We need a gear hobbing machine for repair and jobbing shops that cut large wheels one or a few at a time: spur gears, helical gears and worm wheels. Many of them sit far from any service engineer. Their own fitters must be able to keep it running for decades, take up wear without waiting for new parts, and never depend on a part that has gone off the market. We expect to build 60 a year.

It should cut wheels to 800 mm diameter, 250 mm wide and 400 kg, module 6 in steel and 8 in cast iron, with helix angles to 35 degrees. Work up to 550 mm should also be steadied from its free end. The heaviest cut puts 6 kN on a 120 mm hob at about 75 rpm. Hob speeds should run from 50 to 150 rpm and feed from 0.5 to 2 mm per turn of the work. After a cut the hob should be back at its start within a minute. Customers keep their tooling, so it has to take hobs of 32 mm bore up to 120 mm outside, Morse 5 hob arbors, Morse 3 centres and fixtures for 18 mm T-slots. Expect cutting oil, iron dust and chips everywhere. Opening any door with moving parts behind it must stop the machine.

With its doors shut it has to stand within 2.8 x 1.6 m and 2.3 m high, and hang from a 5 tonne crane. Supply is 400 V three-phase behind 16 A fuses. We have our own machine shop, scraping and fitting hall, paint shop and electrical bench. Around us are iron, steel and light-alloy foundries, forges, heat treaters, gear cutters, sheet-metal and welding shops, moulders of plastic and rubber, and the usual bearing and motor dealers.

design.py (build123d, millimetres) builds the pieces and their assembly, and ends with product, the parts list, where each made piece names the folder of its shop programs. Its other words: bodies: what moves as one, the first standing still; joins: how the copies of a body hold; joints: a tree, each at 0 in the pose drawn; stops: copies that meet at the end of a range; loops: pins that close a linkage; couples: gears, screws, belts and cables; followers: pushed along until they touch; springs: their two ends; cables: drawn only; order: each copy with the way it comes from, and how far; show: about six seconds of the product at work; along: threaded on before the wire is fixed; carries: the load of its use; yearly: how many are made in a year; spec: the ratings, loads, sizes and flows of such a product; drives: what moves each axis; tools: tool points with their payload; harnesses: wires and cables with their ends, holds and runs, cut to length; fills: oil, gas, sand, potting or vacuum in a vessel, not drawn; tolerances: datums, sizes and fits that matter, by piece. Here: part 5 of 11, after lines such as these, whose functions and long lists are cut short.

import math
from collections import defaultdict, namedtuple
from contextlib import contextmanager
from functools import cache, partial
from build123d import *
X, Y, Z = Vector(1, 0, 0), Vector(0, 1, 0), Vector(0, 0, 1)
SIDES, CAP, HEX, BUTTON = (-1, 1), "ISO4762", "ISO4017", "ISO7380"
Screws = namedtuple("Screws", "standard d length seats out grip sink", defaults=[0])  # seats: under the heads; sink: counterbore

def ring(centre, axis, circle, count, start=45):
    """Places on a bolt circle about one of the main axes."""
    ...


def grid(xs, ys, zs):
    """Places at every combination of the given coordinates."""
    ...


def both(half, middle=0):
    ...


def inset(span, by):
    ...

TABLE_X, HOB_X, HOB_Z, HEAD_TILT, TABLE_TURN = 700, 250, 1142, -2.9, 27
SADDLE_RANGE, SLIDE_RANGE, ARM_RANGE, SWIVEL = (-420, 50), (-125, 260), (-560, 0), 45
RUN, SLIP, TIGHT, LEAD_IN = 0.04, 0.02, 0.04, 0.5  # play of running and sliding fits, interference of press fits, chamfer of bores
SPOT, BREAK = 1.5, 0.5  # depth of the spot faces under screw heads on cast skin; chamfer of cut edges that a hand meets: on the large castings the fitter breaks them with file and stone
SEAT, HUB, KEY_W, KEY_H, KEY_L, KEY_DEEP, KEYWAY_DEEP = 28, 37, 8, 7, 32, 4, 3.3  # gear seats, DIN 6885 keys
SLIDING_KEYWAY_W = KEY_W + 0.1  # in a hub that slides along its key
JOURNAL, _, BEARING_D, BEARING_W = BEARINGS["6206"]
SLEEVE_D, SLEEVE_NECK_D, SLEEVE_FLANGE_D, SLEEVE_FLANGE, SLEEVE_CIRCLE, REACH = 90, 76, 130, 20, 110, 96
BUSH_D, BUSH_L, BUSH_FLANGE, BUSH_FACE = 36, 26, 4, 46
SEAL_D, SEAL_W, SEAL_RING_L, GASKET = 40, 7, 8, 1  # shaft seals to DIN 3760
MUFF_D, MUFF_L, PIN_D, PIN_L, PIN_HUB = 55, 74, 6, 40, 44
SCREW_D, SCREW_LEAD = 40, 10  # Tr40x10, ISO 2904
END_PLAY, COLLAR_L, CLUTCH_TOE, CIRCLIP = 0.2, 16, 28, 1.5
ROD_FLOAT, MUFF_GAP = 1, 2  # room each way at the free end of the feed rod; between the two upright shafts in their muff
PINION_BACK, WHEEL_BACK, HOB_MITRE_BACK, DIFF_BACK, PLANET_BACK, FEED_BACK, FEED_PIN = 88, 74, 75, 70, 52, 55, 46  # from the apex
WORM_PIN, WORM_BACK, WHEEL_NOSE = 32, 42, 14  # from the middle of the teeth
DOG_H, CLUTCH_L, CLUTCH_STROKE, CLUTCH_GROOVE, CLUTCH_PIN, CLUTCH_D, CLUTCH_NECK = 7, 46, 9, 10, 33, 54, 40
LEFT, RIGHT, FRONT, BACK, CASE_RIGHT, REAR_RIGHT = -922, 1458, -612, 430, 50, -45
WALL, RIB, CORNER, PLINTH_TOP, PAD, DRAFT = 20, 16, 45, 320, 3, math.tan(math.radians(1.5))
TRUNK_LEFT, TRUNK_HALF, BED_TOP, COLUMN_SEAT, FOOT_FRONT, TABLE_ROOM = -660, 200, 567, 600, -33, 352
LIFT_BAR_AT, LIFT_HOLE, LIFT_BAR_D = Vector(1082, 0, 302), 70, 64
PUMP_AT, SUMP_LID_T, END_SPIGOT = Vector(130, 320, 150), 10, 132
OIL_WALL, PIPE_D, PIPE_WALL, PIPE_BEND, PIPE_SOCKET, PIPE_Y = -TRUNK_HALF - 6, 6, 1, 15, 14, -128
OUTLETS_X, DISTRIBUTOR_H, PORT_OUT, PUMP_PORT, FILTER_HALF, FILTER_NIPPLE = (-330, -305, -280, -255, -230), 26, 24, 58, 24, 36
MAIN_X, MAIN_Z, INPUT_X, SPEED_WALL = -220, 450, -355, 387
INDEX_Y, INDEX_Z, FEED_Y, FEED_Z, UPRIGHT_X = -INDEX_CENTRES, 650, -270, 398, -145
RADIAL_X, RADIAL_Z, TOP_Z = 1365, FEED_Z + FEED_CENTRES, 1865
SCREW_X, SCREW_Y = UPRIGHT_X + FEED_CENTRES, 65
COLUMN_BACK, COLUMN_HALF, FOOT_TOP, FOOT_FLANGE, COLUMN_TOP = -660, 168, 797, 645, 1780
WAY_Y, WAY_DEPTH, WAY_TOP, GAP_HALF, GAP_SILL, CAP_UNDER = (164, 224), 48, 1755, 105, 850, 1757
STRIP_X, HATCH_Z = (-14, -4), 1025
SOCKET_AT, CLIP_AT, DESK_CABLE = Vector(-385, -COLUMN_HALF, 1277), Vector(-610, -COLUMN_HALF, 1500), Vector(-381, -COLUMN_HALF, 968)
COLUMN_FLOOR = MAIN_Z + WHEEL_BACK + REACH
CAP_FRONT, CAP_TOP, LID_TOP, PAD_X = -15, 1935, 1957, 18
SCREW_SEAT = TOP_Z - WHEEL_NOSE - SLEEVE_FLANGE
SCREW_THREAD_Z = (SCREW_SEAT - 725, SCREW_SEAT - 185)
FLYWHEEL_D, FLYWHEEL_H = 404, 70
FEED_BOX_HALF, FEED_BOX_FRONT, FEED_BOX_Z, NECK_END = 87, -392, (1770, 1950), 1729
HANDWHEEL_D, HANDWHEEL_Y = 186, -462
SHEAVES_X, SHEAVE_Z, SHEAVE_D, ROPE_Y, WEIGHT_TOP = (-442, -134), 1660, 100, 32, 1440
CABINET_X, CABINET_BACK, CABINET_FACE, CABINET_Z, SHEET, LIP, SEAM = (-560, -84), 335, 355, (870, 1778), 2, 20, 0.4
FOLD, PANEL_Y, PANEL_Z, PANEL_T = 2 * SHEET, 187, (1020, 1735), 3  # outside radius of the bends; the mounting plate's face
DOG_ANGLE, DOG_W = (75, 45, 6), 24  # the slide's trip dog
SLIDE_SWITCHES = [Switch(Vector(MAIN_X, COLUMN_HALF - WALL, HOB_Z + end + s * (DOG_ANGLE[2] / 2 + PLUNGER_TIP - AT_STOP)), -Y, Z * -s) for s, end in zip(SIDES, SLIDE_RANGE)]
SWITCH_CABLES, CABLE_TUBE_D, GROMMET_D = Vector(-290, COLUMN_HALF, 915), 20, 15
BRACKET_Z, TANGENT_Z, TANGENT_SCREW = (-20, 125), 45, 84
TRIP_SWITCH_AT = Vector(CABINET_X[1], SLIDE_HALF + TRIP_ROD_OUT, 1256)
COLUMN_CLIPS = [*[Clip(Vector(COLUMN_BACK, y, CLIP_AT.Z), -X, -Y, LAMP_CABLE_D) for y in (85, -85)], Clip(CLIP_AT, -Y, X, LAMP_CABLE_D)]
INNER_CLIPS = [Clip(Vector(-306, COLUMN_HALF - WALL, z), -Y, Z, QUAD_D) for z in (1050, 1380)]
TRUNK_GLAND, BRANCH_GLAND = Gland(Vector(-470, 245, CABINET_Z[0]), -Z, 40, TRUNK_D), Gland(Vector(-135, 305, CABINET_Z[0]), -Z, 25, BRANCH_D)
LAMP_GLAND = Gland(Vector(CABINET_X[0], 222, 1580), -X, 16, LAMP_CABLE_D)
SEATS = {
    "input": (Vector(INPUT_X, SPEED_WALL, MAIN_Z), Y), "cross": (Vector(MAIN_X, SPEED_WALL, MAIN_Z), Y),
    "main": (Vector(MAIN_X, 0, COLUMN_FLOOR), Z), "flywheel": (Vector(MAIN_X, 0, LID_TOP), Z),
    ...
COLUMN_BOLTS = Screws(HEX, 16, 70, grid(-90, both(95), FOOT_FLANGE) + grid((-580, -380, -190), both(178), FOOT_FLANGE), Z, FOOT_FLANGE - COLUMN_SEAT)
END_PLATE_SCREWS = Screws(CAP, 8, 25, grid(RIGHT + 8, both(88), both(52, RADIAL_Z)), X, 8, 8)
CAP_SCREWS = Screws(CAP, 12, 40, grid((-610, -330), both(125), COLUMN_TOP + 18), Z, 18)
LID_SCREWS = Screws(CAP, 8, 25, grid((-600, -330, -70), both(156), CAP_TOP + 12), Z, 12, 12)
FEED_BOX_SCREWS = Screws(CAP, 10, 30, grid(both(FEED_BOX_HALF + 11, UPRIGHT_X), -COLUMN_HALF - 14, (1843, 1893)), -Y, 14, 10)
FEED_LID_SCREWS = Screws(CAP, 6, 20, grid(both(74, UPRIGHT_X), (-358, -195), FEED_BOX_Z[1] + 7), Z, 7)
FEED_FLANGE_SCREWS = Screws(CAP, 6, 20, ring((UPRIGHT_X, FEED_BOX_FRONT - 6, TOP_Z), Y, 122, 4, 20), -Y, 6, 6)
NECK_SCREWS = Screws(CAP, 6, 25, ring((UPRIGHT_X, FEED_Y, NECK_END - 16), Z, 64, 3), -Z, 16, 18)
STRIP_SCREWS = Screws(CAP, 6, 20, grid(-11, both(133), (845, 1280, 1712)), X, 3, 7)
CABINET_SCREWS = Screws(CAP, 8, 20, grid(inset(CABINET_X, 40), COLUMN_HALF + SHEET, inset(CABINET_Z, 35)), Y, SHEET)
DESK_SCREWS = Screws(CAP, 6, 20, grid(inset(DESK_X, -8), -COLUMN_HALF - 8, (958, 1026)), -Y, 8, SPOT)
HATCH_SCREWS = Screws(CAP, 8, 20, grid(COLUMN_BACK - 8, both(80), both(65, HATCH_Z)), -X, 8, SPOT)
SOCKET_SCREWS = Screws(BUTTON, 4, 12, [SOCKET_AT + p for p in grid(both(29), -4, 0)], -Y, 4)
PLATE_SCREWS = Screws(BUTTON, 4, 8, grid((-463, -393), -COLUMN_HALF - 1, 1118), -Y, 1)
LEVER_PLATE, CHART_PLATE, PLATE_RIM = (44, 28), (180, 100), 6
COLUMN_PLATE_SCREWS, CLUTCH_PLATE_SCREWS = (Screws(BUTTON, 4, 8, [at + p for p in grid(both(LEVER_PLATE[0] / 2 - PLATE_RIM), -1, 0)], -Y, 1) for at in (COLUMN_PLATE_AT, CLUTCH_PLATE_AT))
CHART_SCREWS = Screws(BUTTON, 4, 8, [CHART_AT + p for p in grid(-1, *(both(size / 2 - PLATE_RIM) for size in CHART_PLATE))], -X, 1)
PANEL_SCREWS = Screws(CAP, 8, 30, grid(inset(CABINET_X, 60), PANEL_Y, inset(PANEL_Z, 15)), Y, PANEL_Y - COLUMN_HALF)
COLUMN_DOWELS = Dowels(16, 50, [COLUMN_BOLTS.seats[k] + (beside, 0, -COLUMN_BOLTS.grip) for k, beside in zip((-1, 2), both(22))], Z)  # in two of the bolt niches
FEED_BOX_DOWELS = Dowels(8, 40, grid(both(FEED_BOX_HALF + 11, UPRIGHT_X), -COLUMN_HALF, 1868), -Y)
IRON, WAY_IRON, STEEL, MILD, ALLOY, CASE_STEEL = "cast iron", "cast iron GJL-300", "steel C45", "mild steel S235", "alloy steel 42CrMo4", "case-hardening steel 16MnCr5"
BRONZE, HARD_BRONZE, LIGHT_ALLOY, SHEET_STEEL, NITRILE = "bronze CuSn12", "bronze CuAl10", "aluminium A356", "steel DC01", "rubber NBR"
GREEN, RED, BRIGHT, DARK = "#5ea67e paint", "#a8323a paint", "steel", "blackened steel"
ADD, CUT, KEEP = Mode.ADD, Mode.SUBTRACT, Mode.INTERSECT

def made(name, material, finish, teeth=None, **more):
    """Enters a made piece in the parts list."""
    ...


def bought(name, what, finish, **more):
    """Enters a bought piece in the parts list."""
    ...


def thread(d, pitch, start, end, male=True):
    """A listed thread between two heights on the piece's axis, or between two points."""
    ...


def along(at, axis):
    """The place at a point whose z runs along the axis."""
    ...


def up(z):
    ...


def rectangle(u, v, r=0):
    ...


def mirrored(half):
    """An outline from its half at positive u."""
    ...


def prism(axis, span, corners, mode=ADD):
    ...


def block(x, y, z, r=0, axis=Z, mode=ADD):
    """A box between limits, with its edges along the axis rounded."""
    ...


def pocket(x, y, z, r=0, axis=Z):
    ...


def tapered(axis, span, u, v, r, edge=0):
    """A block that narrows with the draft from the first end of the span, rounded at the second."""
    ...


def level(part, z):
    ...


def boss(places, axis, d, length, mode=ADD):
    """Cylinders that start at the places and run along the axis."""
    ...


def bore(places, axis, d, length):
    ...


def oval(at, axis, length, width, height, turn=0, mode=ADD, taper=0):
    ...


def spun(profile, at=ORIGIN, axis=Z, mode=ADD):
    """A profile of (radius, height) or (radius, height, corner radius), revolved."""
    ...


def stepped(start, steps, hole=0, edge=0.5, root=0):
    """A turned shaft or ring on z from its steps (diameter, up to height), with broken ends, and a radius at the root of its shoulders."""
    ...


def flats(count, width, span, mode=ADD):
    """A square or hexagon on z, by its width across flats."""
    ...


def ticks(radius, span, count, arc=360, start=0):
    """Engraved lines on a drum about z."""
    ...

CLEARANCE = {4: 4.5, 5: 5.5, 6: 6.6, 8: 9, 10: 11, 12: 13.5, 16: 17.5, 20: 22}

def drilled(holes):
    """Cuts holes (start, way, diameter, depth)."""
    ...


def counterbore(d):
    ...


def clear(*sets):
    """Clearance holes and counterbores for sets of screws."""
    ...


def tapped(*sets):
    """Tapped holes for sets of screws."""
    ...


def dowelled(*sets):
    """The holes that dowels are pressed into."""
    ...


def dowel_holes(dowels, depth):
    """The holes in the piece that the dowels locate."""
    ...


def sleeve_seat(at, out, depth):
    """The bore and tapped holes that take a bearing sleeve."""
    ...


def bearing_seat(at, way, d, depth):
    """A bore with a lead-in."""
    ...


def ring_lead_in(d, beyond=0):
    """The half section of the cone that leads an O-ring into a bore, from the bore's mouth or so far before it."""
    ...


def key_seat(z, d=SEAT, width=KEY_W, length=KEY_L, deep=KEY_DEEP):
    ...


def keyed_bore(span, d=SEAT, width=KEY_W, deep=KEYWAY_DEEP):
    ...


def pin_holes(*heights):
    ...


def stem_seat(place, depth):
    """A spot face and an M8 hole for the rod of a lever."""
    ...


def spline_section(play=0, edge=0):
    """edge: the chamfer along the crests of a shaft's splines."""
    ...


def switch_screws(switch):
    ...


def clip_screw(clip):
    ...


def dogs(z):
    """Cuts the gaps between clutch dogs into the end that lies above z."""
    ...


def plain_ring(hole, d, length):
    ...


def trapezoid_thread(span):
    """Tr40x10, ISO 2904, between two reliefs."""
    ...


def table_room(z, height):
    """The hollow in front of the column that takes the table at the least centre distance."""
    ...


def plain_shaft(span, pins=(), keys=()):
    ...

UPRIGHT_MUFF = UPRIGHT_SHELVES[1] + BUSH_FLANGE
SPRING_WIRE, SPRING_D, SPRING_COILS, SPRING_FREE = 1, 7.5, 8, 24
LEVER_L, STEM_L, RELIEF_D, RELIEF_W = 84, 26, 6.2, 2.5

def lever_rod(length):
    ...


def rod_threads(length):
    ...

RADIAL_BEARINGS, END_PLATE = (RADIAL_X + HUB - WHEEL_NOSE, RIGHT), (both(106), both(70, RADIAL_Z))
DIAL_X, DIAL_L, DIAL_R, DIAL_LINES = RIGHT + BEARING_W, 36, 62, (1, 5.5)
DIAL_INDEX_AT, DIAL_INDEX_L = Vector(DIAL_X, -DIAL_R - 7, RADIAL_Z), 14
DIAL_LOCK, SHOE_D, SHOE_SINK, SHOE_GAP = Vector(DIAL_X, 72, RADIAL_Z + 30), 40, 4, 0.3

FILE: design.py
@made("Screw end plate", IRON, GREEN, threads=[thread(8, 1.25, DIAL_LOCK - X * SHOE_SINK, DIAL_LOCK - X * BEARING_W, False)])
def make_screw_end_plate():
    with BuildPart() as plate:
        add(tapered(X, (DIAL_X, RIGHT), *END_PLATE, 14))
        boss((RIGHT, 0, RADIAL_Z), -X, END_SPIGOT - SLIP, WALL)
        boss((RIGHT, 0, RADIAL_Z), -X, SLEEVE_D, RIGHT - RADIAL_BEARINGS[0])
        bore((DIAL_X, 0, RADIAL_Z), -X, BEARING_D - 6, 100)
        for x, way in ((RADIAL_BEARINGS[0], X), (DIAL_X, -X)):
            bearing_seat(Vector(x, 0, RADIAL_Z), way, BEARING_D, BEARING_W)
        drilled([(DIAL_LOCK, -X, 8, BEARING_W), (DIAL_LOCK, -X, SHOE_D + 1, SHOE_SINK)])
        clear(END_PLATE_SCREWS)
        oval(DIAL_INDEX_AT, -X, DIAL_INDEX_L, 1, ENGRAVED, 90, CUT)
    return plate.part


@made("Dial lock screw", STEEL, BRIGHT, threads=[thread(8, 1.25, -15, -3 - RELIEF_W), rod_threads(STEM_L)[1]])
def make_dial_lock_screw():
    """A quarter turn lifts its collar against the back of the dial."""
    with BuildPart() as screw:
        stepped(-15, [(8, -3 - RELIEF_W), (RELIEF_D, -3), (SHOE_D, 1 - SHOE_GAP), (11, STEM_L), (RELIEF_D, STEM_L + RELIEF_W), (8, STEM_L + 12)], edge=1)
    return screw.part


@made("Screw spacer", STEEL, BRIGHT)
def make_screw_spacer():
    return plain_ring(JOURNAL + 0.1, 38, RADIAL_BEARINGS[1] - RADIAL_BEARINGS[0] - BEARING_W)


@made("Radial dial", STEEL, "chrome")
def make_radial_dial():
    """100 lines of 0.1 mm."""
    with BuildPart() as dial:
        spun([(15.02, 0), (20, 0), (20, 1), (DIAL_R, 1), (DIAL_R, 9), (42, 19), (24, 19), (24, 24), (29, 24), (29, DIAL_L), (15.02, DIAL_L)])
        ticks(DIAL_R, DIAL_LINES, 100)
    return dial.part


# ---------------------------------------------------------------- column
ROLLER_HALF = 100
WEIGHT_AT = Vector(SHEAVES_X[0] - SHEAVE_D / 2, 0, WEIGHT_TOP)
WEIGHT_GUIDES = grid(WEIGHT_AT.X, both(75), COLUMN_SEAT)
COLUMN_HOLES = [(DESK_CABLE, Y, CABLE_TUBE_D, WALL), (DESK_CABLE + Y * 2 * COLUMN_HALF, -Y, CABLE_TUBE_D, WALL), (SWITCH_CABLES, -Y, 20, WALL),  # cables, oil riser and drain
                (Vector(OUTLETS_X[3], PIPE_Y, COLUMN_SEAT), Z, 30, WALL), (Vector(OUTLETS_X[3], PIPE_Y, COLUMN_TOP), -Z, 10, COLUMN_TOP - WAY_TOP),
                *[(p, Y, 6, 12) for p in grid(-15, -WAY_Y[1], (1581, 1637))]]  # for the pins of a pointer
COLUMN_SCREWS = (CAP_SCREWS, STRIP_SCREWS, CABINET_SCREWS, PANEL_SCREWS, DESK_SCREWS, HATCH_SCREWS, PLATE_SCREWS, COLUMN_PLATE_SCREWS, CHART_SCREWS, SOCKET_SCREWS,
                 *map(clip_screw, COLUMN_CLIPS))
INNER_SCREWS = [Vector(p.X, COLUMN_HALF, p.Z) for s in (*map(switch_screws, SLIDE_SWITCHES), *map(clip_screw, INNER_CLIPS)) for p in s.seats]  # tapped right through


def column_casting():
    inner, back = COLUMN_HALF - WALL, COLUMN_BACK + WALL
    with BuildPart() as column:
        prism(X, (COLUMN_BACK, FOOT_FRONT), mirrored([(TRUNK_HALF, COLUMN_SEAT), (TRUNK_HALF, FOOT_TOP, 12)]))
        table_room(COLUMN_SEAT, FOOT_TOP - COLUMN_SEAT)
        prism(Z, (FOOT_TOP, COLUMN_TOP), [(COLUMN_BACK, -COLUMN_HALF, 22), (-WAY_DEPTH, -COLUMN_HALF), (-WAY_DEPTH, COLUMN_HALF), (COLUMN_BACK, COLUMN_HALF, 22)])
        block((-300, -WAY_DEPTH + 10), (-COLUMN_HALF - 4, 0), (FOOT_TOP, 1560), 4)
        for z in (949, 1471):  # pads for a stop bar
            block((-215, -100), (-COLUMN_HALF - 7, 0), both(12, z))
        block((-WAY_DEPTH, 0), both(WAY_Y[1]), (FOOT_TOP, WAY_TOP))
        pocket((STRIP_X[0], 0), both(WAY_Y[0]), (FOOT_TOP, WAY_TOP))
        # two shafts with a web between them
        pocket((back, -352), both(inner), (COLUMN_FLOOR, WAY_TOP), 15)
        prism(Y, both(inner), [(-336, COLUMN_FLOOR), (-142, COLUMN_FLOOR), (-142, FOOT_TOP + 18), (-72, FOOT_TOP + 18), (-72, WAY_TOP), (-336, WAY_TOP)], CUT)
        for z in (900, 1200, 1500):
            oval((-360, 0, z), X, 220, 150, 30, mode=CUT)
        pocket((-360, -330), both(ROPE_Y + 25), both(25, SHEAVE_Z + SHEAVE_D / 2), 15, X)
        pocket((-80, 0), both(GAP_HALF), (GAP_SILL, COLUMN_TOP))
        pocket((-296, -40), both(GAP_HALF), (WAY_TOP, COLUMN_TOP), 6)
        pocket(both(DOG_W, MAIN_X), (0, inner), (WAY_TOP, COLUMN_TOP), 6)
        pocket((-598, -380), both(GAP_HALF), (WAY_TOP, COLUMN_TOP), 6)
        bore((SCREW_X, SCREW_Y, COLUMN_TOP), -Z, SLEEVE_D + 4, 60)
        oval((COLUMN_BACK, 0, HATCH_Z), X, 170, 120, WALL, mode=CUT)
        # niches for the foot bolts
        for seat in COLUMN_BOLTS.seats[:2]:
            prism(Y, both(84, seat.Y), [(0, FOOT_FLANGE), (-124, FOOT_FLANGE, 8), (-124, 745, 40), (-70, FOOT_TOP - 8), (0, FOOT_TOP - 8)], CUT)
        for seat in COLUMN_BOLTS.seats[2:]:
            pocket(both(42, seat.X), (math.copysign(inner + 12, seat.Y), math.copysign(TRUNK_HALF, seat.Y)), (FOOT_FLANGE, FOOT_TOP - 40), 12, Y)
        bore((-548, -TRUNK_HALF, 838), Y, LIFT_HOLE, 2 * TRUNK_HALF)
        boss(grid(SHEAVES_X, (-inner, ROLLER_HALF + END_PLAY), SHEAVE_Z), Y, 56, inner - ROLLER_HALF - END_PLAY)
    return column.part


@made("Column", WAY_IRON, GREEN)
def make_column():
    with BuildPart() as column:
        add(column_casting())
        bore(WEIGHT_GUIDES, Z, 16, WALL)
        bore(grid(SHEAVES_X, -COLUMN_HALF, SHEAVE_Z), Y, 25, 2 * COLUMN_HALF)
        sleeve_seat(*SEATS["main"], WALL)
        drilled([*COLUMN_HOLES, *[(p, -Y, 4, WALL) for p in INNER_SCREWS]])
        dowel_holes(COLUMN_DOWELS, COLUMN_BOLTS.grip)
        clear(COLUMN_BOLTS)
        tapped(*COLUMN_SCREWS)
    return column.part


@made("Cover strip", MILD, BRIGHT)
def make_cover_strip():
    """Lies beside each way, and guides the chip covers where these are fitted."""
    with BuildPart() as strip:
        block(STRIP_X, both(27), (0, WAY_TOP - FOOT_TOP))
        clear(STRIP_SCREWS._replace(seats=[Vector(p.X, 0, p.Z - FOOT_TOP) for p in STRIP_SCREWS.seats if p.Y > 0]))
    return strip.part


HATCH = (COLUMN_BACK, COLUMN_BACK - HATCH_SCREWS.grip - SPOT), both(100), both(108, HATCH_Z), 45


@made("Column hatch", IRON, GREEN)
def make_column_hatch():
    with BuildPart() as hatch:
        add(tapered(X, *HATCH))
        clear(HATCH_SCREWS)
    return hatch.part


@made("Lever plate", "aluminium 5052-H32", "dark grey paint")
def make_lever_plate():
    with BuildPart() as plate:
        block(both(LEVER_PLATE[1] / 2), both(LEVER_PLATE[0] / 2), (0, COLUMN_PLATE_SCREWS.grip), 2)
        bore(grid(0, both(LEVER_PLATE[0] / 2 - PLATE_RIM), 0), Z, CLEARANCE[4], 1)
    return plate.part


@made("Gear chart", "aluminium 5052-H32", "aluminium")
def make_gear_chart():
    spans = [both(size / 2) for size in reversed(CHART_PLATE)]
    with BuildPart() as plate:
        block(*spans, (0, CHART_SCREWS.grip), 3)
        bore(grid(*(inset(span, PLATE_RIM) for span in spans), 0), Z, CLEARANCE[4], 1)
    return plate.part


@made("Rating plate", "aluminium 5052-H32", "dark grey paint")
def make_rating_plate():
    with BuildPart() as plate:
        block(both(18), both(42), (0, PLATE_SCREWS.grip), 2)
        bore(grid(0, both(35), 0), Z, 4.5, 1)
    return plate.part


@made("Roller axle", STEEL, GREEN)
def make_roller_axle():
    with BuildPart() as axle:
        stepped(2 - 2 * COLUMN_HALF, [(25 - RUN, -60), (25 + TIGHT, 0), (66, 7), (46, 12), (20, 20)], edge=1)
    return axle.part


@made("Rope roller", IRON, DARK)
def make_rope_roller():
    r = SHEAVE_D / 2
    half = [(22, ROPE_Y - 9), (r + 4, ROPE_Y - 8), (r + 4, ROPE_Y - 5), (r - 3, ROPE_Y - 3), (r - 3, ROPE_Y + 3), (r + 4, ROPE_Y + 5), (r + 4, ROPE_Y + 8),
            (22, ROPE_Y + 9), (22, ROLLER_HALF), (12.5, ROLLER_HALF)]
    with BuildPart() as roller:
        spun(half + [(radius, -z) for radius, z in reversed(half)])
    return roller.part


@made("Counterweight", IRON, "dark grey paint")
def make_counterweight():
    with BuildPart() as weight:
        block(both(98), both(97), (-520, 0), 10)
        bore(grid(0, both(ROPE_Y), 0), -Z, 12, 30)
        bore([Y * p.Y for p in WEIGHT_GUIDES], -Z, 16.5, 520)
    return weight.part


@made("Weight guide", STEEL, BRIGHT)
def make_weight_guide():
    with BuildPart() as rod:
        stepped(0, [(16 + TIGHT, 990)], edge=1.5)
    return rod.part


@bought("Rope terminal", "swaged stud terminal M12 for wire rope 6", BRIGHT, material=STEEL, threads=[thread(12, 1.75, 0, -24)])
def make_rope_terminal():
    with BuildPart() as terminal:
        stepped(-24, [(12, 0)])
        flats(6, 10, (0, 18))
    return terminal.part


MAIN_SHAFT_Z = (COLUMN_FLOOR + SLEEVE_FLANGE + HUB, LID_TOP - REACH - HUB)


@made("Main spline shaft", ALLOY, BRIGHT)
def make_main_spline_shaft():
    length = MAIN_SHAFT_Z[1] - MAIN_SHAFT_Z[0]
    with BuildPart() as shaft:
        add(plain_shaft((0, length), keys=inset((0, length), 18)))
        extrude(up(HUB) * spline_section(RUN), length - 2 * HUB - END_PLAY)
    return shaft.part


# ---------------------------------------------------------------- cap, flywheel and vertical feed
CAP_X = (COLUMN_BACK + 3, CAP_FRONT)
CAP_INSIDE = COLUMN_HALF - 24
PAD_HOLES = grid(PAD_X, both(115), (1795, 1894))
CAP_GLASS = Vector(-240, COLUMN_HALF, 1855)
CAP_BATH, CAP_DAM = SCREW_SEAT + SLEEVE_FLANGE - 6, -312  # the oil stands to the rim of the stand pipe, below the mouth of the screw's bearings
TOP_COLLAR_Y = CAP_INSIDE - BUSH_FLANGE - END_PLAY - COLLAR_L

def column_cap_casting():
    floor = COLUMN_TOP + CAP_SCREWS.grip
    with BuildPart() as cap:
        block(CAP_X, both(COLUMN_HALF), (CAP_UNDER, CAP_TOP), 22)
        prism(Z, (COLUMN_TOP, COLUMN_TOP + 30), [(COLUMN_BACK - 2, -COLUMN_HALF - 4, 25), (-270, -COLUMN_HALF - 4), (-270, COLUMN_HALF + 4), (COLUMN_BACK - 2, COLUMN_HALF + 4, 25)])
        pocket((COLUMN_BACK, -WAY_DEPTH + 3), both(TRUNK_HALF), (WAY_TOP, COLUMN_TOP))
        # pad for an overarm
        block((CAP_FRONT - 10, PAD_X), both(131), (1777, 1911), 14, X)
        pocket((PAD_X - 3, PAD_X), both(88), (1803, 1888), 8, X)
        pocket(inset(CAP_X, 16), both(CAP_INSIDE), (floor, CAP_TOP), 12)
        # the worm dips in a bath behind a dam; the overflow runs down the spline shaft
        block(both(6, CAP_DAM), both(CAP_INSIDE), (floor, CAP_BATH + 25))
        boss((MAIN_X, 0, floor), Z, 86, CAP_BATH - floor)
        boss((OUTLETS_X[3], PIPE_Y - 3, floor), Z, 32, CAP_BATH + 25 - floor)
        bore((MAIN_X, 0, COLUMN_TOP), Z, 68, CAP_BATH - COLUMN_TOP)
        pocket((-580, -370), both(95), (COLUMN_TOP, floor), 30)
        # bearing boss of the vertical screw, and the room for its wheel
        low, high = grid(SCREW_X, SCREW_Y, (SCREW_SEAT - REACH, SCREW_SEAT + SLEEVE_FLANGE))
        boss(low, Z, SLEEVE_D - 2, high.Z - low.Z)
        bore(high, Z, 133, HUB + 2)
        bore(high, Z, BEARING_D + 4, CAP_TOP - high.Z)
        bore(low, Z, BEARING_D - 8, high.Z - low.Z)
        bore((UPRIGHT_X, -COLUMN_HALF, TOP_Z), Y, 60, 30)
    return cap.part


@made("Column cap", IRON, GREEN)
def make_column_cap():
    with BuildPart() as cap:
        add(column_cap_casting())
        bore(PAD_HOLES, -X, 12, 24)
        bore(grid(SCREW_X, SCREW_Y, (SCREW_SEAT - REACH, SCREW_SEAT + SLEEVE_FLANGE - BEARING_W)), Z, BEARING_D, BEARING_W)
        bore((UPRIGHT_X, COLUMN_HALF, TOP_Z), -Y, BUSH_D, 30)
        bore(CAP_GLASS, -Y, 33, 30)
        bore((OUTLETS_X[3], PIPE_Y, COLUMN_TOP), Z, PIPE_D + 2, CAP_TOP - COLUMN_TOP)
        clear(CAP_SCREWS)
        tapped(LID_SCREWS, FEED_BOX_SCREWS)
        dowelled(FEED_BOX_DOWELS)
    return cap.part


def cap_lid_casting():
    with BuildPart() as lid:
        block(inset(CAP_X, -2), both(COLUMN_HALF), (CAP_TOP, LID_TOP), 24)
        fillet(level(lid, LID_TOP), 9)
        pocket((CAP_X[0] + 20, MAIN_X - 85), both(CAP_INSIDE - 4), (CAP_TOP, CAP_TOP + 10), 20)
    return lid.part


@made("Cap lid", IRON, GREEN)
def make_cap_lid():
    with BuildPart() as lid:
        add(cap_lid_casting())
        sleeve_seat(*SEATS["flywheel"], LID_TOP - CAP_TOP)
        clear(LID_SCREWS)
    return lid.part


@made("Flywheel", IRON, RED)
def make_flywheel():
    r = FLYWHEEL_D / 2
    with BuildPart() as wheel:
        spun([(0, 0), (20, 0), (20, 2), (40, 2), (46, 14), (r - 52, 14, 6), (r - 46, 0), (r, 0, 2), (r, FLYWHEEL_H, 4), (r - 46, FLYWHEEL_H), (r - 52, HUB, 8), (0, HUB)])
        keyed_bore((0, HUB))
    return wheel.part


SCREW_KEY, SCREW_KEY_L = SLEEVE_FLANGE + HUB - END_PLAY - (KEY_L - KEY_W) / 2, KEY_L + KEY_W


@made("Vertical screw", STEEL, BRIGHT, threads=[thread(SCREW_D, SCREW_LEAD, *(z - SCREW_SEAT for z in SCREW_THREAD_Z))])
def make_vertical_screw():
    """Hangs from two angular contact bearings in the cap. Its key seat is open, so the key goes in after the wheel."""
    span, end = [z - SCREW_SEAT for z in SCREW_THREAD_Z], SLEEVE_FLANGE + HUB - 1
    with BuildPart() as screw:
        trapezoid_thread(span)
        stepped(span[1] - 1, [(SEAT, span[1] + 16), (SCREW_D, -REACH), (JOURNAL, SLEEVE_FLANGE - 0.5), (SEAT - SLIP, end)])
        key_seat(SCREW_KEY, length=SCREW_KEY_L)
        bore((0, 0, end), -Z, 10, 24)
    return screw.part


@made("Sleeve spacer", STEEL, BRIGHT)
def make_sleeve_spacer():
    return plain_ring(JOURNAL + 0.1, 38, REACH + SLEEVE_FLANGE - 2 * BEARING_W)


FEED_GLASS = Vector(UPRIGHT_X + FEED_BOX_HALF, -268, 1855)
FEED_DRAIN = Vector(UPRIGHT_X, -197, FEED_BOX_Z[0] - 4)
# The dog clutch that frees the slide from the feed, drawn engaged
TOP_CLUTCH_L, TOP_FINGER_D, THROW, SUPPORT_WASHER = 20, 8, 7, 2
TOP_CLUTCH_Y = FEED_Y - FEED_BACK - DOG_H - TOP_CLUTCH_L
TOP_CIRCLIPS = (FEED_Y - CLUTCH_TOE + 0.1, FEED_Y - FEED_BACK - CIRCLIP - 0.1, TOP_CLUTCH_Y - CLUTCH_STROKE - CIRCLIP)
TOP_KEY, TOP_BUSH_Y = TOP_CLUTCH_Y + 8, TOP_CIRCLIPS[2] - SUPPORT_WASHER - END_PLAY - BUSH_FLANGE
ECCENTRIC_AT, ECCENTRIC_BOSS, ECCENTRIC_L = Vector(UPRIGHT_X, TOP_CLUTCH_Y + (TOP_CLUTCH_L - CLUTCH_STROKE) / 2, 1752), 46, 84
ECCENTRIC_SWING, ECCENTRIC_GROOVE, ECCENTRIC_RING = round(2 * math.degrees(math.asin(CLUTCH_STROKE / 2 / THROW))), 9, 25
ECCENTRIC_SCREW = ECCENTRIC_AT + (0, -ECCENTRIC_BOSS / 2 - 4, ECCENTRIC_GROOVE)


def feed_box_casting():
    x, y = both(FEED_BOX_HALF, UPRIGHT_X), (FEED_BOX_FRONT + 16, -COLUMN_HALF)

    def section(wall):
        return [(x[0] + wall, FEED_BOX_Z[1]), (x[0] + wall, FEED_BOX_Z[0] + wall, 55 - wall), (x[1] - wall, FEED_BOX_Z[0] + wall, 55 - wall), (x[1] - wall, FEED_BOX_Z[1])]
    with BuildPart() as box:
        prism(Y, y, section(0))
        fillet([e for e in box.faces().sort_by(Axis.Y)[0].edges() if e.center().Z < FEED_BOX_Z[1] - 1], 24)
        spun([(0, 0), (73, 0), (74, 12), (82, 26), (0, 26)], Vector(UPRIGHT_X, FEED_BOX_FRONT, TOP_Z), Y)
        spun([(0, 0), (52, 0), (52, 10), (48, 12), (48, 38, 14), (66, 62), (0, 62)], Vector(UPRIGHT_X, FEED_Y, NECK_END))
        block(inset(x, -24), (-COLUMN_HALF - 24, -COLUMN_HALF), (1818, 1920), 14, Y)
        boss(FEED_DRAIN, Z, 32, 24)
        oval(ECCENTRIC_AT + Y * 25, Z, ECCENTRIC_BOSS + 50, ECCENTRIC_BOSS, 36, 90)
        boss(ECCENTRIC_SCREW, Y, 16, 10)
        prism(Y, inset(y, 14), section(20), CUT)
        bore(FEED_BOX_SCREWS.seats, -Y, counterbore(FEED_BOX_SCREWS.d), FEED_BOX_SCREWS.sink)
    return box.part


@made("Feed box", IRON, GREEN)
def make_feed_box():
    with BuildPart() as box:
        add(feed_box_casting())
        bore((UPRIGHT_X, FEED_BOX_FRONT, TOP_Z), Y, 80, 40)
        bore((UPRIGHT_X, -COLUMN_HALF, TOP_Z), -Y, 60, 20)
        bore((UPRIGHT_X, FEED_Y, NECK_END), Z, 50, 70)
        bore(FEED_GLASS, -X, 33, 22)
        bore(FEED_DRAIN, Z, 16, 30)
        bore(ECCENTRIC_AT, Z, SEAT, 40)
        spun(ring_lead_in(SEAT), ECCENTRIC_AT, Z, CUT)
        bore(ECCENTRIC_SCREW, Y, 6, 16)
        clear(FEED_BOX_SCREWS)
        dowel_holes(FEED_BOX_DOWELS, FEED_BOX_SCREWS.grip + FEED_BOX_SCREWS.sink)
        tapped(FEED_LID_SCREWS, FEED_FLANGE_SCREWS, NECK_SCREWS)
    return box.part


FEED_BREATHER = Vector(UPRIGHT_X + 52, -340, FEED_BOX_Z[1] + FEED_LID_SCREWS.grip)


def feed_box_rim(span):
    x, front, back = both(FEED_BOX_HALF, UPRIGHT_X), FEED_BOX_FRONT + 16, -COLUMN_HALF - 1
    prism(Z, span, [(x[0], front, 24), (x[1], front, 24), (x[1], back), (x[0], back)])
    clear(FEED_LID_SCREWS)


@made("Feed box lid", MILD, GREEN)
def make_feed_box_lid():
    with BuildPart() as lid:
        feed_box_rim((FEED_BOX_Z[1] + GASKET, FEED_BREATHER.Z))
        bore(FEED_BREATHER, -Z, 10, 10)
    return lid.part


@made("Feed box gasket", NITRILE, "black rubber")
def make_feed_box_gasket():
    with BuildPart() as gasket:
        feed_box_rim((FEED_BOX_Z[1], FEED_BOX_Z[1] + GASKET))
        pocket(both(FEED_BOX_HALF - 21, UPRIGHT_X), (FEED_BOX_FRONT + 30, -COLUMN_HALF - 14), both(5, FEED_BOX_Z[1]), 5)
    return gasket.part


def nipple(d, across_flats):
    with BuildPart() as body:
        spun([(1, -5.5), (d / 2, -5.5), (d / 2, 0), (2.8, 0), (2.8, 4), (2.2, 7), (3.25, 9.5, 2), (2, 12), (1, 12)])
        flats(6, across_flats, (0, 3.5))
    return body.part


@bought("Oil nipple", "lubricating nipple DIN 71412 A M10x1", BRIGHT, grams=6, threads=[thread(10, 1, 0, -5.5)])
def make_oil_nipple():
    return nipple(10, 11)


@bought("Grease nipple", "lubricating nipple DIN 71412 A M6x1", BRIGHT, grams=3, threads=[thread(6, 1, 0, -5.5)])
def make_grease_nipple():
    return nipple(6, 7)


INDEX_LINE_AT, INDEX_LINE_L, ENGRAVED = Vector(60, 0, 12), 16, 0.3
NECK_REACH, FLANGE_REACH = TOP_Z - FEED_BACK - BUSH_FLANGE - NECK_END, TOP_BUSH_Y - FEED_BOX_FRONT


@made("Neck bearing", IRON, BRIGHT)
def make_neck_bearing():
    with BuildPart() as neck:
        stepped(-34, [(86, 0), (50 - SLIP, NECK_REACH)], SEAT + 1, 1.5)
        bore((0, 0, NECK_REACH), -Z, BUSH_D, BUSH_L + 1)
        bore((0, 0, -34), Z, SEAL_D, SEAL_W)
        clear(NECK_SCREWS._replace(seats=ring(Z * -NECK_SCREWS.grip, Z, 64, 3)))
    return neck.part


@made("Handwheel flange", IRON, BRIGHT)
def make_handwheel_flange():
    place = along((UPRIGHT_X, FEED_BOX_FRONT, TOP_Z), -Y)
    with BuildPart() as flange:
        stepped(-FLANGE_REACH, [(80 - SLIP, 0), (142, 12)], SEAT + 1, 1.5)
        bore((0, 0, -FLANGE_REACH), Z, BUSH_D, BUSH_L + 1)
        clear(FEED_FLANGE_SCREWS._replace(seats=[(place.inverse() * Pos(p)).position for p in FEED_FLANGE_SCREWS.seats], out=Z))
        bore((0, 0, 12), -Z, SEAL_D, SEAL_W)
        oval(INDEX_LINE_AT, -Z, INDEX_LINE_L, 1, ENGRAVED, mode=CUT)
    return flange.part


@made("Top clutch sleeve", CASE_STEEL, BRIGHT)
def make_top_clutch_sleeve():
    """Slides on a key of the top worm shaft, with its dogs at the top"""
    groove = both(TOP_FINGER_D / 2 + 0.2, TOP_CLUTCH_L / 2)
    with BuildPart() as sleeve:
        stepped(0, [(CLUTCH_D, groove[0]), (42, groove[1]), (CLUTCH_D, TOP_CLUTCH_L + DOG_H)], root=0.8)
        keyed_bore((0, TOP_CLUTCH_L + DOG_H), width=SLIDING_KEYWAY_W)
        dogs(TOP_CLUTCH_L)
    return sleeve.part


@bought("Support washer", "support washer DIN 988 S 28x40x2, hardened", BRIGHT, material="spring steel")
def make_support_washer():
    return plain_ring(SEAT, 40, SUPPORT_WASHER)


ECCENTRIC_STEM, TOP_LEVER_L = Pos(-4, 0, -20) * Rot(0, 192, 0), 170


@made("Clutch eccentric", STEEL, DARK, threads=[thread(8, 1.25, ECCENTRIC_STEM.position, (ECCENTRIC_STEM * up(-12)).position, False)])
def make_clutch_eccentric():
    """Stands in the floor of the feed box. The lever hangs from its head, and the finger in its top shifts the clutch sleeve."""
    d, groove, gland = SEAT - RUN, both(3.05, ECCENTRIC_GROOVE), both(1.7, ECCENTRIC_RING)
    with BuildPart() as eccentric:
        stepped(-22, [(38, -0.7), (d, groove[0]), (21, groove[1]), (d, gland[0]), (24, gland[1]), (d, ECCENTRIC_L)], edge=1)
        bore((THROW, 0, ECCENTRIC_L), -Z, TOP_FINGER_D, 24)
        stem_seat(ECCENTRIC_STEM, 14)
    return eccentric.part


@bought("Eccentric O-ring", "O-ring 23.5 x 2.5 NBR", "black rubber", material=NITRILE)
def make_eccentric_o_ring():
    with BuildPart() as o_ring:
        Torus(13.2, 1.25)
    return o_ring.part


@bought("Eccentric spring washer", "wave spring washer 28.5 x 37, 3 high when free", DARK, material="spring steel", flexible=True)
def make_eccentric_spring_washer():
    return plain_ring(28.5, 37, 0.7)


@made("Top lever rod", STEEL, DARK, threads=rod_threads(TOP_LEVER_L))
def make_top_lever_rod():
    return lever_rod(TOP_LEVER_L)


FEED_DIAL_L = FEED_BOX_FRONT - 12.5 - HANDWHEEL_Y


@made("Feed dial", STEEL, BRIGHT)
def make_feed_dial():
    """50 lines of 0.01 mm."""
    with BuildPart() as dial:
        stepped(0, [(102, 30), (96, 34), (102, 44), (60, FEED_DIAL_L)], SEAT, 1)
        ticks(51, (0, 4.5), 50)
        bore((0, 0, 20), -X, 8, 60)
    return dial.part


HANDLE_AT, HANDWHEEL_HUB, HANDWHEEL_SEAT = Vector(-80, 0, 44), 56, 51
KNOB_ROD_D, KNOB_PIN, KNOB_STROKE = 14, 7, 10  # the clutch in the handwheel's hub
KNOB_NECK_D, KNOB_SPRING, KNOB_SPRING_D, KNOB_SPRING_FREE = 10, (15, 46), 13, 45


@made("Handwheel", IRON, BRIGHT)
def make_handwheel():
    """It drives its shaft only while the knob is held out against a spring, which draws a cross pin into the two keyways."""
    r, room = HANDWHEEL_D / 2, PIN_L / 2 + 1.5
    with BuildPart() as wheel:
        spun([(room, 0), (34, 0), (r - 22, 16, 30), (r, 20, 9), (r, HANDLE_AT.Z, 7), (r - 24, HANDLE_AT.Z, 5), (r - 26, 24, 8), (27, 12, 6), (26, HANDWHEEL_HUB, 3),
              (room, HANDWHEEL_HUB), (room, HANDWHEEL_SEAT), (SEAT / 2, HANDWHEEL_SEAT), (SEAT / 2, KNOB_PIN + 5), (room, KNOB_PIN + 5)])
        pocket(both(room - 1), both(PIN_D / 2 + 0.25), (0, HANDWHEEL_HUB))
        bore(HANDLE_AT, -Z, 8, 16)
    return wheel.part


@bought("Handle", "fixed machine handle DIN 39 20 M8", BRIGHT, material=MILD, threads=[thread(8, 1.25, 0, -12)])
def make_handle():
    with BuildPart() as handle:
        spun([(0, -12), (4, -12), (4, 0), (7, 0), (7, 5), (5, 14, 12), (10.5, 50, 40), (7, 68, 6), (0, 68)])
    return handle.part


TOP_SHAFT_END, TOP_CIRCLIP, KNOB_SLOT = (HANDWHEEL_Y - z for z in (HANDWHEEL_HUB, HANDWHEEL_SEAT + END_PLAY, KNOB_PIN + KNOB_STROKE / 2))


@made("Top worm shaft", STEEL, BRIGHT)
def make_top_worm_shaft():
    with BuildPart() as shaft:
        add(plain_shaft((TOP_SHAFT_END, COLUMN_HALF), (SCREW_Y + WORM_PIN, TOP_COLLAR_Y + COLLAR_L / 2), [TOP_KEY]))
        for y in TOP_CIRCLIPS:
            spun(rectangle((13.3, SEAT), (y - 0.05, y + CIRCLIP + 0.05)), mode=CUT)
        spun(rectangle((13.3, SEAT), (TOP_CIRCLIP - CIRCLIP - 0.1, TOP_CIRCLIP)), mode=CUT)  # DIN 471
        bore((0, 0, TOP_SHAFT_END), Z, KNOB_ROD_D, HANDWHEEL_HUB + 4)
        oval((-SEAT, 0, KNOB_SLOT), X, KNOB_STROKE + PIN_D, PIN_D + 0.1, 2 * SEAT, mode=CUT)
    return shaft.part


@made("Knob rod", STEEL, BRIGHT, threads=[thread(8, 1.25, HANDWHEEL_HUB + 10, HANDWHEEL_HUB + 20)])
def make_knob_rod():
    d, shoulder = KNOB_ROD_D - 2 * RUN, HANDWHEEL_HUB + 8
    with BuildPart() as rod:
        stepped(-1, [(d, KNOB_SPRING[0]), (KNOB_NECK_D - 2 * RUN, shoulder), (6.2, shoulder + 2), (8, shoulder + 12)])
        pin_holes(KNOB_PIN)
    return rod.part


@made("Knob spring", "spring steel", DARK)
def make_knob_spring():
    """Throws the handwheel out as soon as the knob is let go"""
    return plain_ring(KNOB_SPRING_D - 2 * SPRING_WIRE, KNOB_SPRING_D, KNOB_SPRING[1] - KNOB_SPRING[0])


@bought("Knob bush", "sintered bronze bush ISO 2795 10x14x10", "bronze", material="sintered bronze")
def make_knob_bush():
    return plain_ring(KNOB_NECK_D, KNOB_ROD_D + TIGHT, HANDWHEEL_HUB - KNOB_SPRING[1])


UPRIGHT_Z = (UPRIGHT_MUFF + HUB + MUFF_GAP, TOP_Z - 26)


@made("Upright shaft", STEEL, BRIGHT)
def make_upright_shaft():
    """Its long keyway drives the take-off gear that travels with the slide."""
    length, travel = UPRIGHT_Z[1] - UPRIGHT_Z[0], SLIDE_RANGE[1] - SLIDE_RANGE[0]
    with BuildPart() as shaft:
        add(plain_shaft((0, length), [TOP_Z - FEED_PIN - UPRIGHT_Z[0]], [18]))
        oval((KEY_DEEP - SEAT / 2, 0, HOB_Z + TANGENT_Z - TANGENT_SCREW + sum(SLIDE_RANGE) / 2 - UPRIGHT_Z[0]), -X, travel + 30, KEY_W + 0.1, 5, mode=CUT)
    return shaft.part


# ---------------------------------------------------------------- electrics
ISOLATOR_AT, CABINET_LOCKS, LOCK_L = Vector(-285, PANEL_Y, 1240), grid(CABINET_X[1] - 32, CABINET_FACE, inset(CABINET_Z, 48)), 22
# Switchgear on three rails, with a duct between each two rows and one up their side
RAILS_X, RAILS_Z, RAIL_W, RAIL_H = (-530, -150), (1660, 1475, 1072), 35, 7.5  # EN 60715
DUCT_W, DUCT_H, DUCT_PITCH, DUCT_SLOT, DUCTS_START, DUCTS_Z, RISER_X, WIRE_LEVEL = 25, 60, 15, 10, -487.5, (1565, 1385, 1135), -135, 35
DUCT_L, RISER_L = RISER_X - DUCT_W / 2 - DUCTS_START, DUCTS_Z[0] - DUCTS_Z[-1] + DUCT_W
ROW_DUCTS, SIDE_DUCT = [Location(Plane((DUCTS_START, PANEL_Y, z), x_dir=X, z_dir=Y)) for z in DUCTS_Z], along(Vector(RISER_X, PANEL_Y, DUCTS_Z[-1] - DUCT_W / 2), Y)
TRANSFORMER_AT, MOUTH_D = Vector(-420, PANEL_Y, 1255), 4.2
EARTH_STUDS, DOOR_STUD = grid(CABINET_X[0] + SHEET, 270, (980, 1190)), Vector(-490, CABINET_FACE - SHEET, 1380)
ISOLATOR_SCREWS = Screws(CAP, 5, 16, [ISOLATOR_AT + p for p in grid(0, 6, both(82))], Y, 6)
TRANSFORMER_SCREWS = Screws(CAP, 5, 16, [TRANSFORMER_AT + p for p in grid(both(56), 2, both(32))], Y, 2)
RAIL_SCREWS = Screws(BUTTON, 4, 8, grid((*inset(RAILS_X, 40), sum(RAILS_X) / 2), PANEL_Y + 1, RAILS_Z), Y, 1)
DUCT_SCREWS = Screws(BUTTON, 4, 8, grid(inset((DUCTS_START, DUCTS_START + DUCT_L), 40), PANEL_Y + 2, DUCTS_Z)
                     + grid(RISER_X, PANEL_Y + 2, inset((DUCTS_Z[-1], DUCTS_Z[0]), 40 - DUCT_W / 2)), Y, 2)


def channel(span, floor, rim, lip=0):
    """The section of a folded channel, as (across, y), with or without lips that turn inward."""
    way, (left, right) = math.copysign(SHEET, rim - floor), span

    def side(edge, s):
        top = [(edge, rim, FOLD), (edge + s * lip, rim), (edge + s * lip, rim - way), (edge + s * SHEET, rim - way, SHEET)] if lip else [(edge, rim), (edge + s * SHEET, rim)]
        return [(edge, floor, FOLD), *top, (edge + s * SHEET, floor + way, SHEET)]

    return side(left, 1) + side(right, -1)[::-1]


@made("Cabinet", SHEET_STEEL, GREEN)
def make_cabinet():
    with BuildPart() as cabinet:
        prism(Z, CABINET_Z, channel(CABINET_X, COLUMN_HALF, CABINET_BACK, LIP))
        clear(CABINET_SCREWS, PANEL_SCREWS)
        drilled([(DESK_CABLE + Y * 2 * COLUMN_HALF, Y, CABLE_TUBE_D + 1, SHEET), (SWITCH_CABLES, Y, GROMMET_D, SHEET), (LAMP_GLAND.at, X, LAMP_GLAND.thread + 0.5, SHEET),
                 (TRIP_SWITCH_AT, -X, 12.5, SHEET)])
    return cabinet.part


def cabinet_end():
    """Roof and floor lie between the sides, with their outside on z = 0."""
    x, rim = both((CABINET_X[1] - CABINET_X[0]) / 2), CABINET_BACK - FOLD
    left, right = inset(x, SHEET)
    prism(Z, (0, SHEET), [(left, COLUMN_HALF + SHEET, SHEET), (right, COLUMN_HALF + SHEET, SHEET), (right, rim - SHEET), (left, rim - SHEET)])
    prism(X, inset(x, LIP + SEAM), [(rim - SHEET, 0), (CABINET_BACK, 0, FOLD), (CABINET_BACK, LIP), (CABINET_BACK - SHEET, LIP), (CABINET_BACK - SHEET, SHEET, SHEET), (rim - SHEET, SHEET)])


CABINET_FLOOR, CABINET_ROOF = Pos(sum(CABINET_X) / 2, 0, CABINET_Z[0]), Pos(sum(CABINET_X) / 2, 0, CABINET_Z[1]) * Rot(0, 180, 0)


@made("Cabinet roof", SHEET_STEEL, GREEN)
def make_cabinet_roof():
    with BuildPart() as roof:
        cabinet_end()
    return roof.part


@made("Cabinet floor", SHEET_STEEL, GREEN)
def make_cabinet_floor():
    with BuildPart() as floor:
        cabinet_end()
        drilled((gland.at - CABINET_FLOOR.position, Z, gland.thread + 0.5, SHEET) for gland in (TRUNK_GLAND, BRANCH_GLAND))
    return floor.part


@made("Cabinet door", SHEET_STEEL, GREEN)
def make_cabinet_door():
    rim = (CABINET_BACK + 2, CABINET_FACE - FOLD - 1)
    with BuildPart() as door:
        prism(Z, inset(CABINET_Z, FOLD + 1), channel(CABINET_X, CABINET_FACE, rim[0]))
        prism(X, inset(CABINET_X, FOLD + 1), [(y, z, *r) for z, y, *r in channel(CABINET_Z, CABINET_FACE, rim[0])])
        # the flanges run on past the reliefs, and meet at the corners
        for s, x, z in zip(SIDES, CABINET_X, CABINET_Z):
            block((x, x - s * SHEET), rim, inset(CABINET_Z, SEAM))
            block(inset(CABINET_X, SHEET + SEAM), rim, (z, z - s * SHEET))
        pocket(both(42, ISOLATOR_AT.X), both(5, CABINET_FACE), both(76, ISOLATOR_AT.Z), 14, Y)
        bore(CABINET_LOCKS, -Y, 22.5, SHEET)
    return door.part


@bought("Door seal", "self-adhesive sponge EPDM strip 10 x 25", "black rubber", grams=90)
def make_door_seal():
    with BuildPart() as seal:  # as squeezed by the shut door
        for edge, mode in ((4, ADD), (14, CUT)):
            block(inset(CABINET_X, edge), (CABINET_BACK, CABINET_FACE - SHEET), inset(CABINET_Z, edge), 18 - edge, Y, mode)
    return seal.part


@made("Mounting plate", "galvanised steel DX51D", BRIGHT)
def make_mounting_plate():
    with BuildPart() as plate:
        block(inset(CABINET_X, 25), (PANEL_Y - PANEL_T, PANEL_Y), PANEL_Z, 4, Y)
        clear(PANEL_SCREWS)
        tapped(ISOLATOR_SCREWS, TRANSFORMER_SCREWS, RAIL_SCREWS, DUCT_SCREWS)
    return plate.part


@made("Cable tube", MILD, "zinc steel")
def make_cable_tube():
    """Keeps the desk's cable away from the counterweight"""
    return plain_ring(CABLE_TUBE_D - 4, CABLE_TUBE_D, 2 * COLUMN_HALF + SHEET)


@bought("Plate spacer", "spacer sleeve 9 x 18 x 14", "zinc steel", material=MILD)
def make_plate_spacer():
    return plain_ring(9, 18, 14)


def row(names, pitch=0, level=WIRE_LEVEL):
    """Terminals side by side, each as (across, out from the plate)."""
    return {name: (pitch * (k - names.count(" ") / 2), level) for k, name in enumerate(names.split())}


Unit = namedtuple("Unit", "width height depth upper lower")  # upper, lower: its terminals
ISOLATOR = Unit(90, 148, CABINET_FACE - PANEL_Y - 6, row("2 4 6", 18), row("1 3 5", 12))
BREAKER, INFEED, FUSE = Unit(44.6, 90, 78, row("1 3 5", 14), row("2 4 6", 14)), Unit(44.6, 90, 52, row("2 4 6", 14), row("1 3 5", 14)), Unit(17.5, 80, 66, row("2"), row("1"))
CONTACTOR = Unit(44.6, 80, 86, row("1 3 5", 12, 28) | row("13 21 A1", 12, 42), row("2 4 6", 12, 28) | row("14 22 A2", 12, 42))
TRANSFORMER = Unit(56, 110, 48, row("P1 P2 PE S1 S2", 9), {})
POWER_BLOCK, CONTROL_BLOCK, PAIR_BLOCK = (Unit(7.4 * len(ways), 48, 50, ways, ways) for ways in (row(names, 7.4) for names in ("1 2 3 PE", "1 2 3 4", "1 2")))
DESK_BLOCK = Unit(37, 48, 58, *[row("1 2 3 4 5", 7.4, 28) | row("6 7 8 9 10", 7.4, 42)] * 2)


def terminal_holes(unit, front=0):
    """The mouths of the terminals, and the wells of their screws in a face."""
    for s, terminals in zip(SIDES, (unit.lower, unit.upper)):
        for across_unit, out in terminals.values():
            bore((s * unit.height / 2, across_unit, out), X * -s, MOUTH_D, 8)
            if front:
                bore((s * (unit.height / 2 - 5 - 8 * (out > WIRE_LEVEL)), across_unit, front), -Z, 5.5, 5)


def rail_unit(unit, nose=45):
    """A housing with x upward, whose hooks snap behind a rail 35 x 7.5 to EN 60715."""
    shoulder = min(unit.depth, 58)
    block(both(unit.height / 2), both(unit.width / 2), (4, shoulder))
    block(both(nose / 2), both(unit.width / 2), (4, unit.depth))
    prism(Y, both(unit.width), mirrored([(RAIL_W / 2 + 0.5, 4), (RAIL_W / 2 - 0.5, RAIL_H - 1), (RAIL_W / 2, RAIL_H - 1), (RAIL_W / 2, RAIL_H)]), CUT)
    terminal_holes(unit, shoulder)


def plain_unit(unit):
    with BuildPart() as housing:
        rail_unit(unit)
    return housing.part


@bought("Isolator", "main switch with overload release, 3 poles 400 V 16 A, lockable", "dark grey plastic", grams=1300)
def make_isolator():
    with BuildPart() as switch:
        block(both(92), both(ISOLATOR.width / 2), (0, 6), 4)
        block(both(ISOLATOR.height / 2), both(ISOLATOR.width / 2), (0, ISOLATOR.depth), 6)
        block(both(36), both(9, -14), (ISOLATOR.depth, ISOLATOR.depth + 12), 3)
        bore(grid(both(82), 0, 0), Z, 5.5, 6)
        terminal_holes(ISOLATOR)
    return switch.part


def motor_breaker():
    with BuildPart() as breaker:
        rail_unit(BREAKER)
        boss(Z * BREAKER.depth, Z, 30, 4)
        block(both(15), both(3.5), (BREAKER.depth, BREAKER.depth + 16), 2)
    return breaker.part


@bought("Main breaker", "motor protection breaker, 3 poles 400 V, 6.3 to 10 A", "grey plastic", grams=290)
def make_main_breaker():
    return motor_breaker()


@bought("Rapid breaker", "motor protection breaker, 3 poles 400 V, 1.6 to 2.5 A", "grey plastic", grams=290)
def make_rapid_breaker():
    return motor_breaker()


@bought("Small breaker", "motor protection breaker, 3 poles 400 V, 0.25 to 0.4 A", "grey plastic", grams=250)
def make_small_breaker():
    return motor_breaker()


@bought("Infeed block", "infeed terminal for a comb busbar, 3 poles 63 A", "grey plastic", grams=110)
def make_infeed_block():
    return plain_unit(INFEED)


@bought("Comb busbar", "insulated plug-in comb busbar, 3 poles 63 A, 6 ways at 45", "black plastic", grams=130)
def make_comb_busbar():
    with BuildPart() as comb:
        block((0, 14), (-20, 5 * UNIT_PITCH + 20), both(9, WIRE_LEVEL), 2, Y)
        boss([Vector(0, k * UNIT_PITCH + pin, out) for k in range(6) for pin, out in BREAKER.upper.values()], -X, MOUTH_D + SLIP, 7)
    return comb.part


@bought("Contactor", "contactor, 3 poles 400 V 12 A AC-3, 1 NO + 1 NC, coil 24 V AC", "dark grey plastic", grams=330)
def make_contactor():
    with BuildPart() as contactor:
        rail_unit(CONTACTOR)
        pocket(both(5), both(12), (CONTACTOR.depth - 3, CONTACTOR.depth), 1)
    return contactor.part


@bought("Fuse holder", "fuse holder for a rail, with a fuse 10 x 38, 4 A gG", "white plastic", grams=60)
def make_fuse_holder():
    with BuildPart() as holder:
        rail_unit(FUSE)
        block((8, 20), both(6), (FUSE.depth, FUSE.depth + 6))
    return holder.part


@bought("Power terminals", "rail terminals 4 mm2, three ways and an earth that grips the rail", "grey plastic", grams=55)
def make_power_terminals():
    return plain_unit(POWER_BLOCK)


@bought("Control terminals", "rail terminals 4 mm2, four ways", "grey plastic", grams=40)
def make_control_terminals():
    return plain_unit(CONTROL_BLOCK)

@bought("Terminal pair", "rail terminals 4 mm2, two ways", "grey plastic", grams=20)
def make_terminal_pair():
    return plain_unit(PAIR_BLOCK)


@bought("Desk terminals", "double-deck rail terminals 4 mm2, ten ways", "grey plastic", grams=90)
def make_desk_terminals():
    return plain_unit(DESK_BLOCK)


@bought("Earth bar", "earth bar for a rail, eight ways 4 mm2", "#7fb32e plastic", grams=70)
def make_earth_bar():
    return plain_unit(CONTROL_BLOCK)


@bought("Transformer", "control transformer 400 V to 24 V, 160 VA, EN 61558", "dark grey paint", grams=2700)
def make_transformer():
    with BuildPart() as transformer:
        block(both(40), both(64), (0, 2), 4)
        block(both(40), both(48), (16, 72))
        block(both(30), both(31), (0, 88), 10, X)
        block((30, TRANSFORMER.height / 2), both(TRANSFORMER.width / 2), (24, TRANSFORMER.depth))
        terminal_holes(TRANSFORMER, TRANSFORMER.depth)
        bore([(along(TRANSFORMER_AT, Y).inverse() * Pos(p)).position for p in TRANSFORMER_SCREWS.seats], -Z, CLEARANCE[5], 2)
    return transformer.part


# What stands on the plate, by its mark in the circuit: piece, housing, x, z
UNIT_PITCH, (BREAKER_Z, CONTACTOR_Z, TERMINAL_Z) = 45, RAILS_Z
STARTERS_X = [-390 + k * UNIT_PITCH for k in range(-1, 5)]
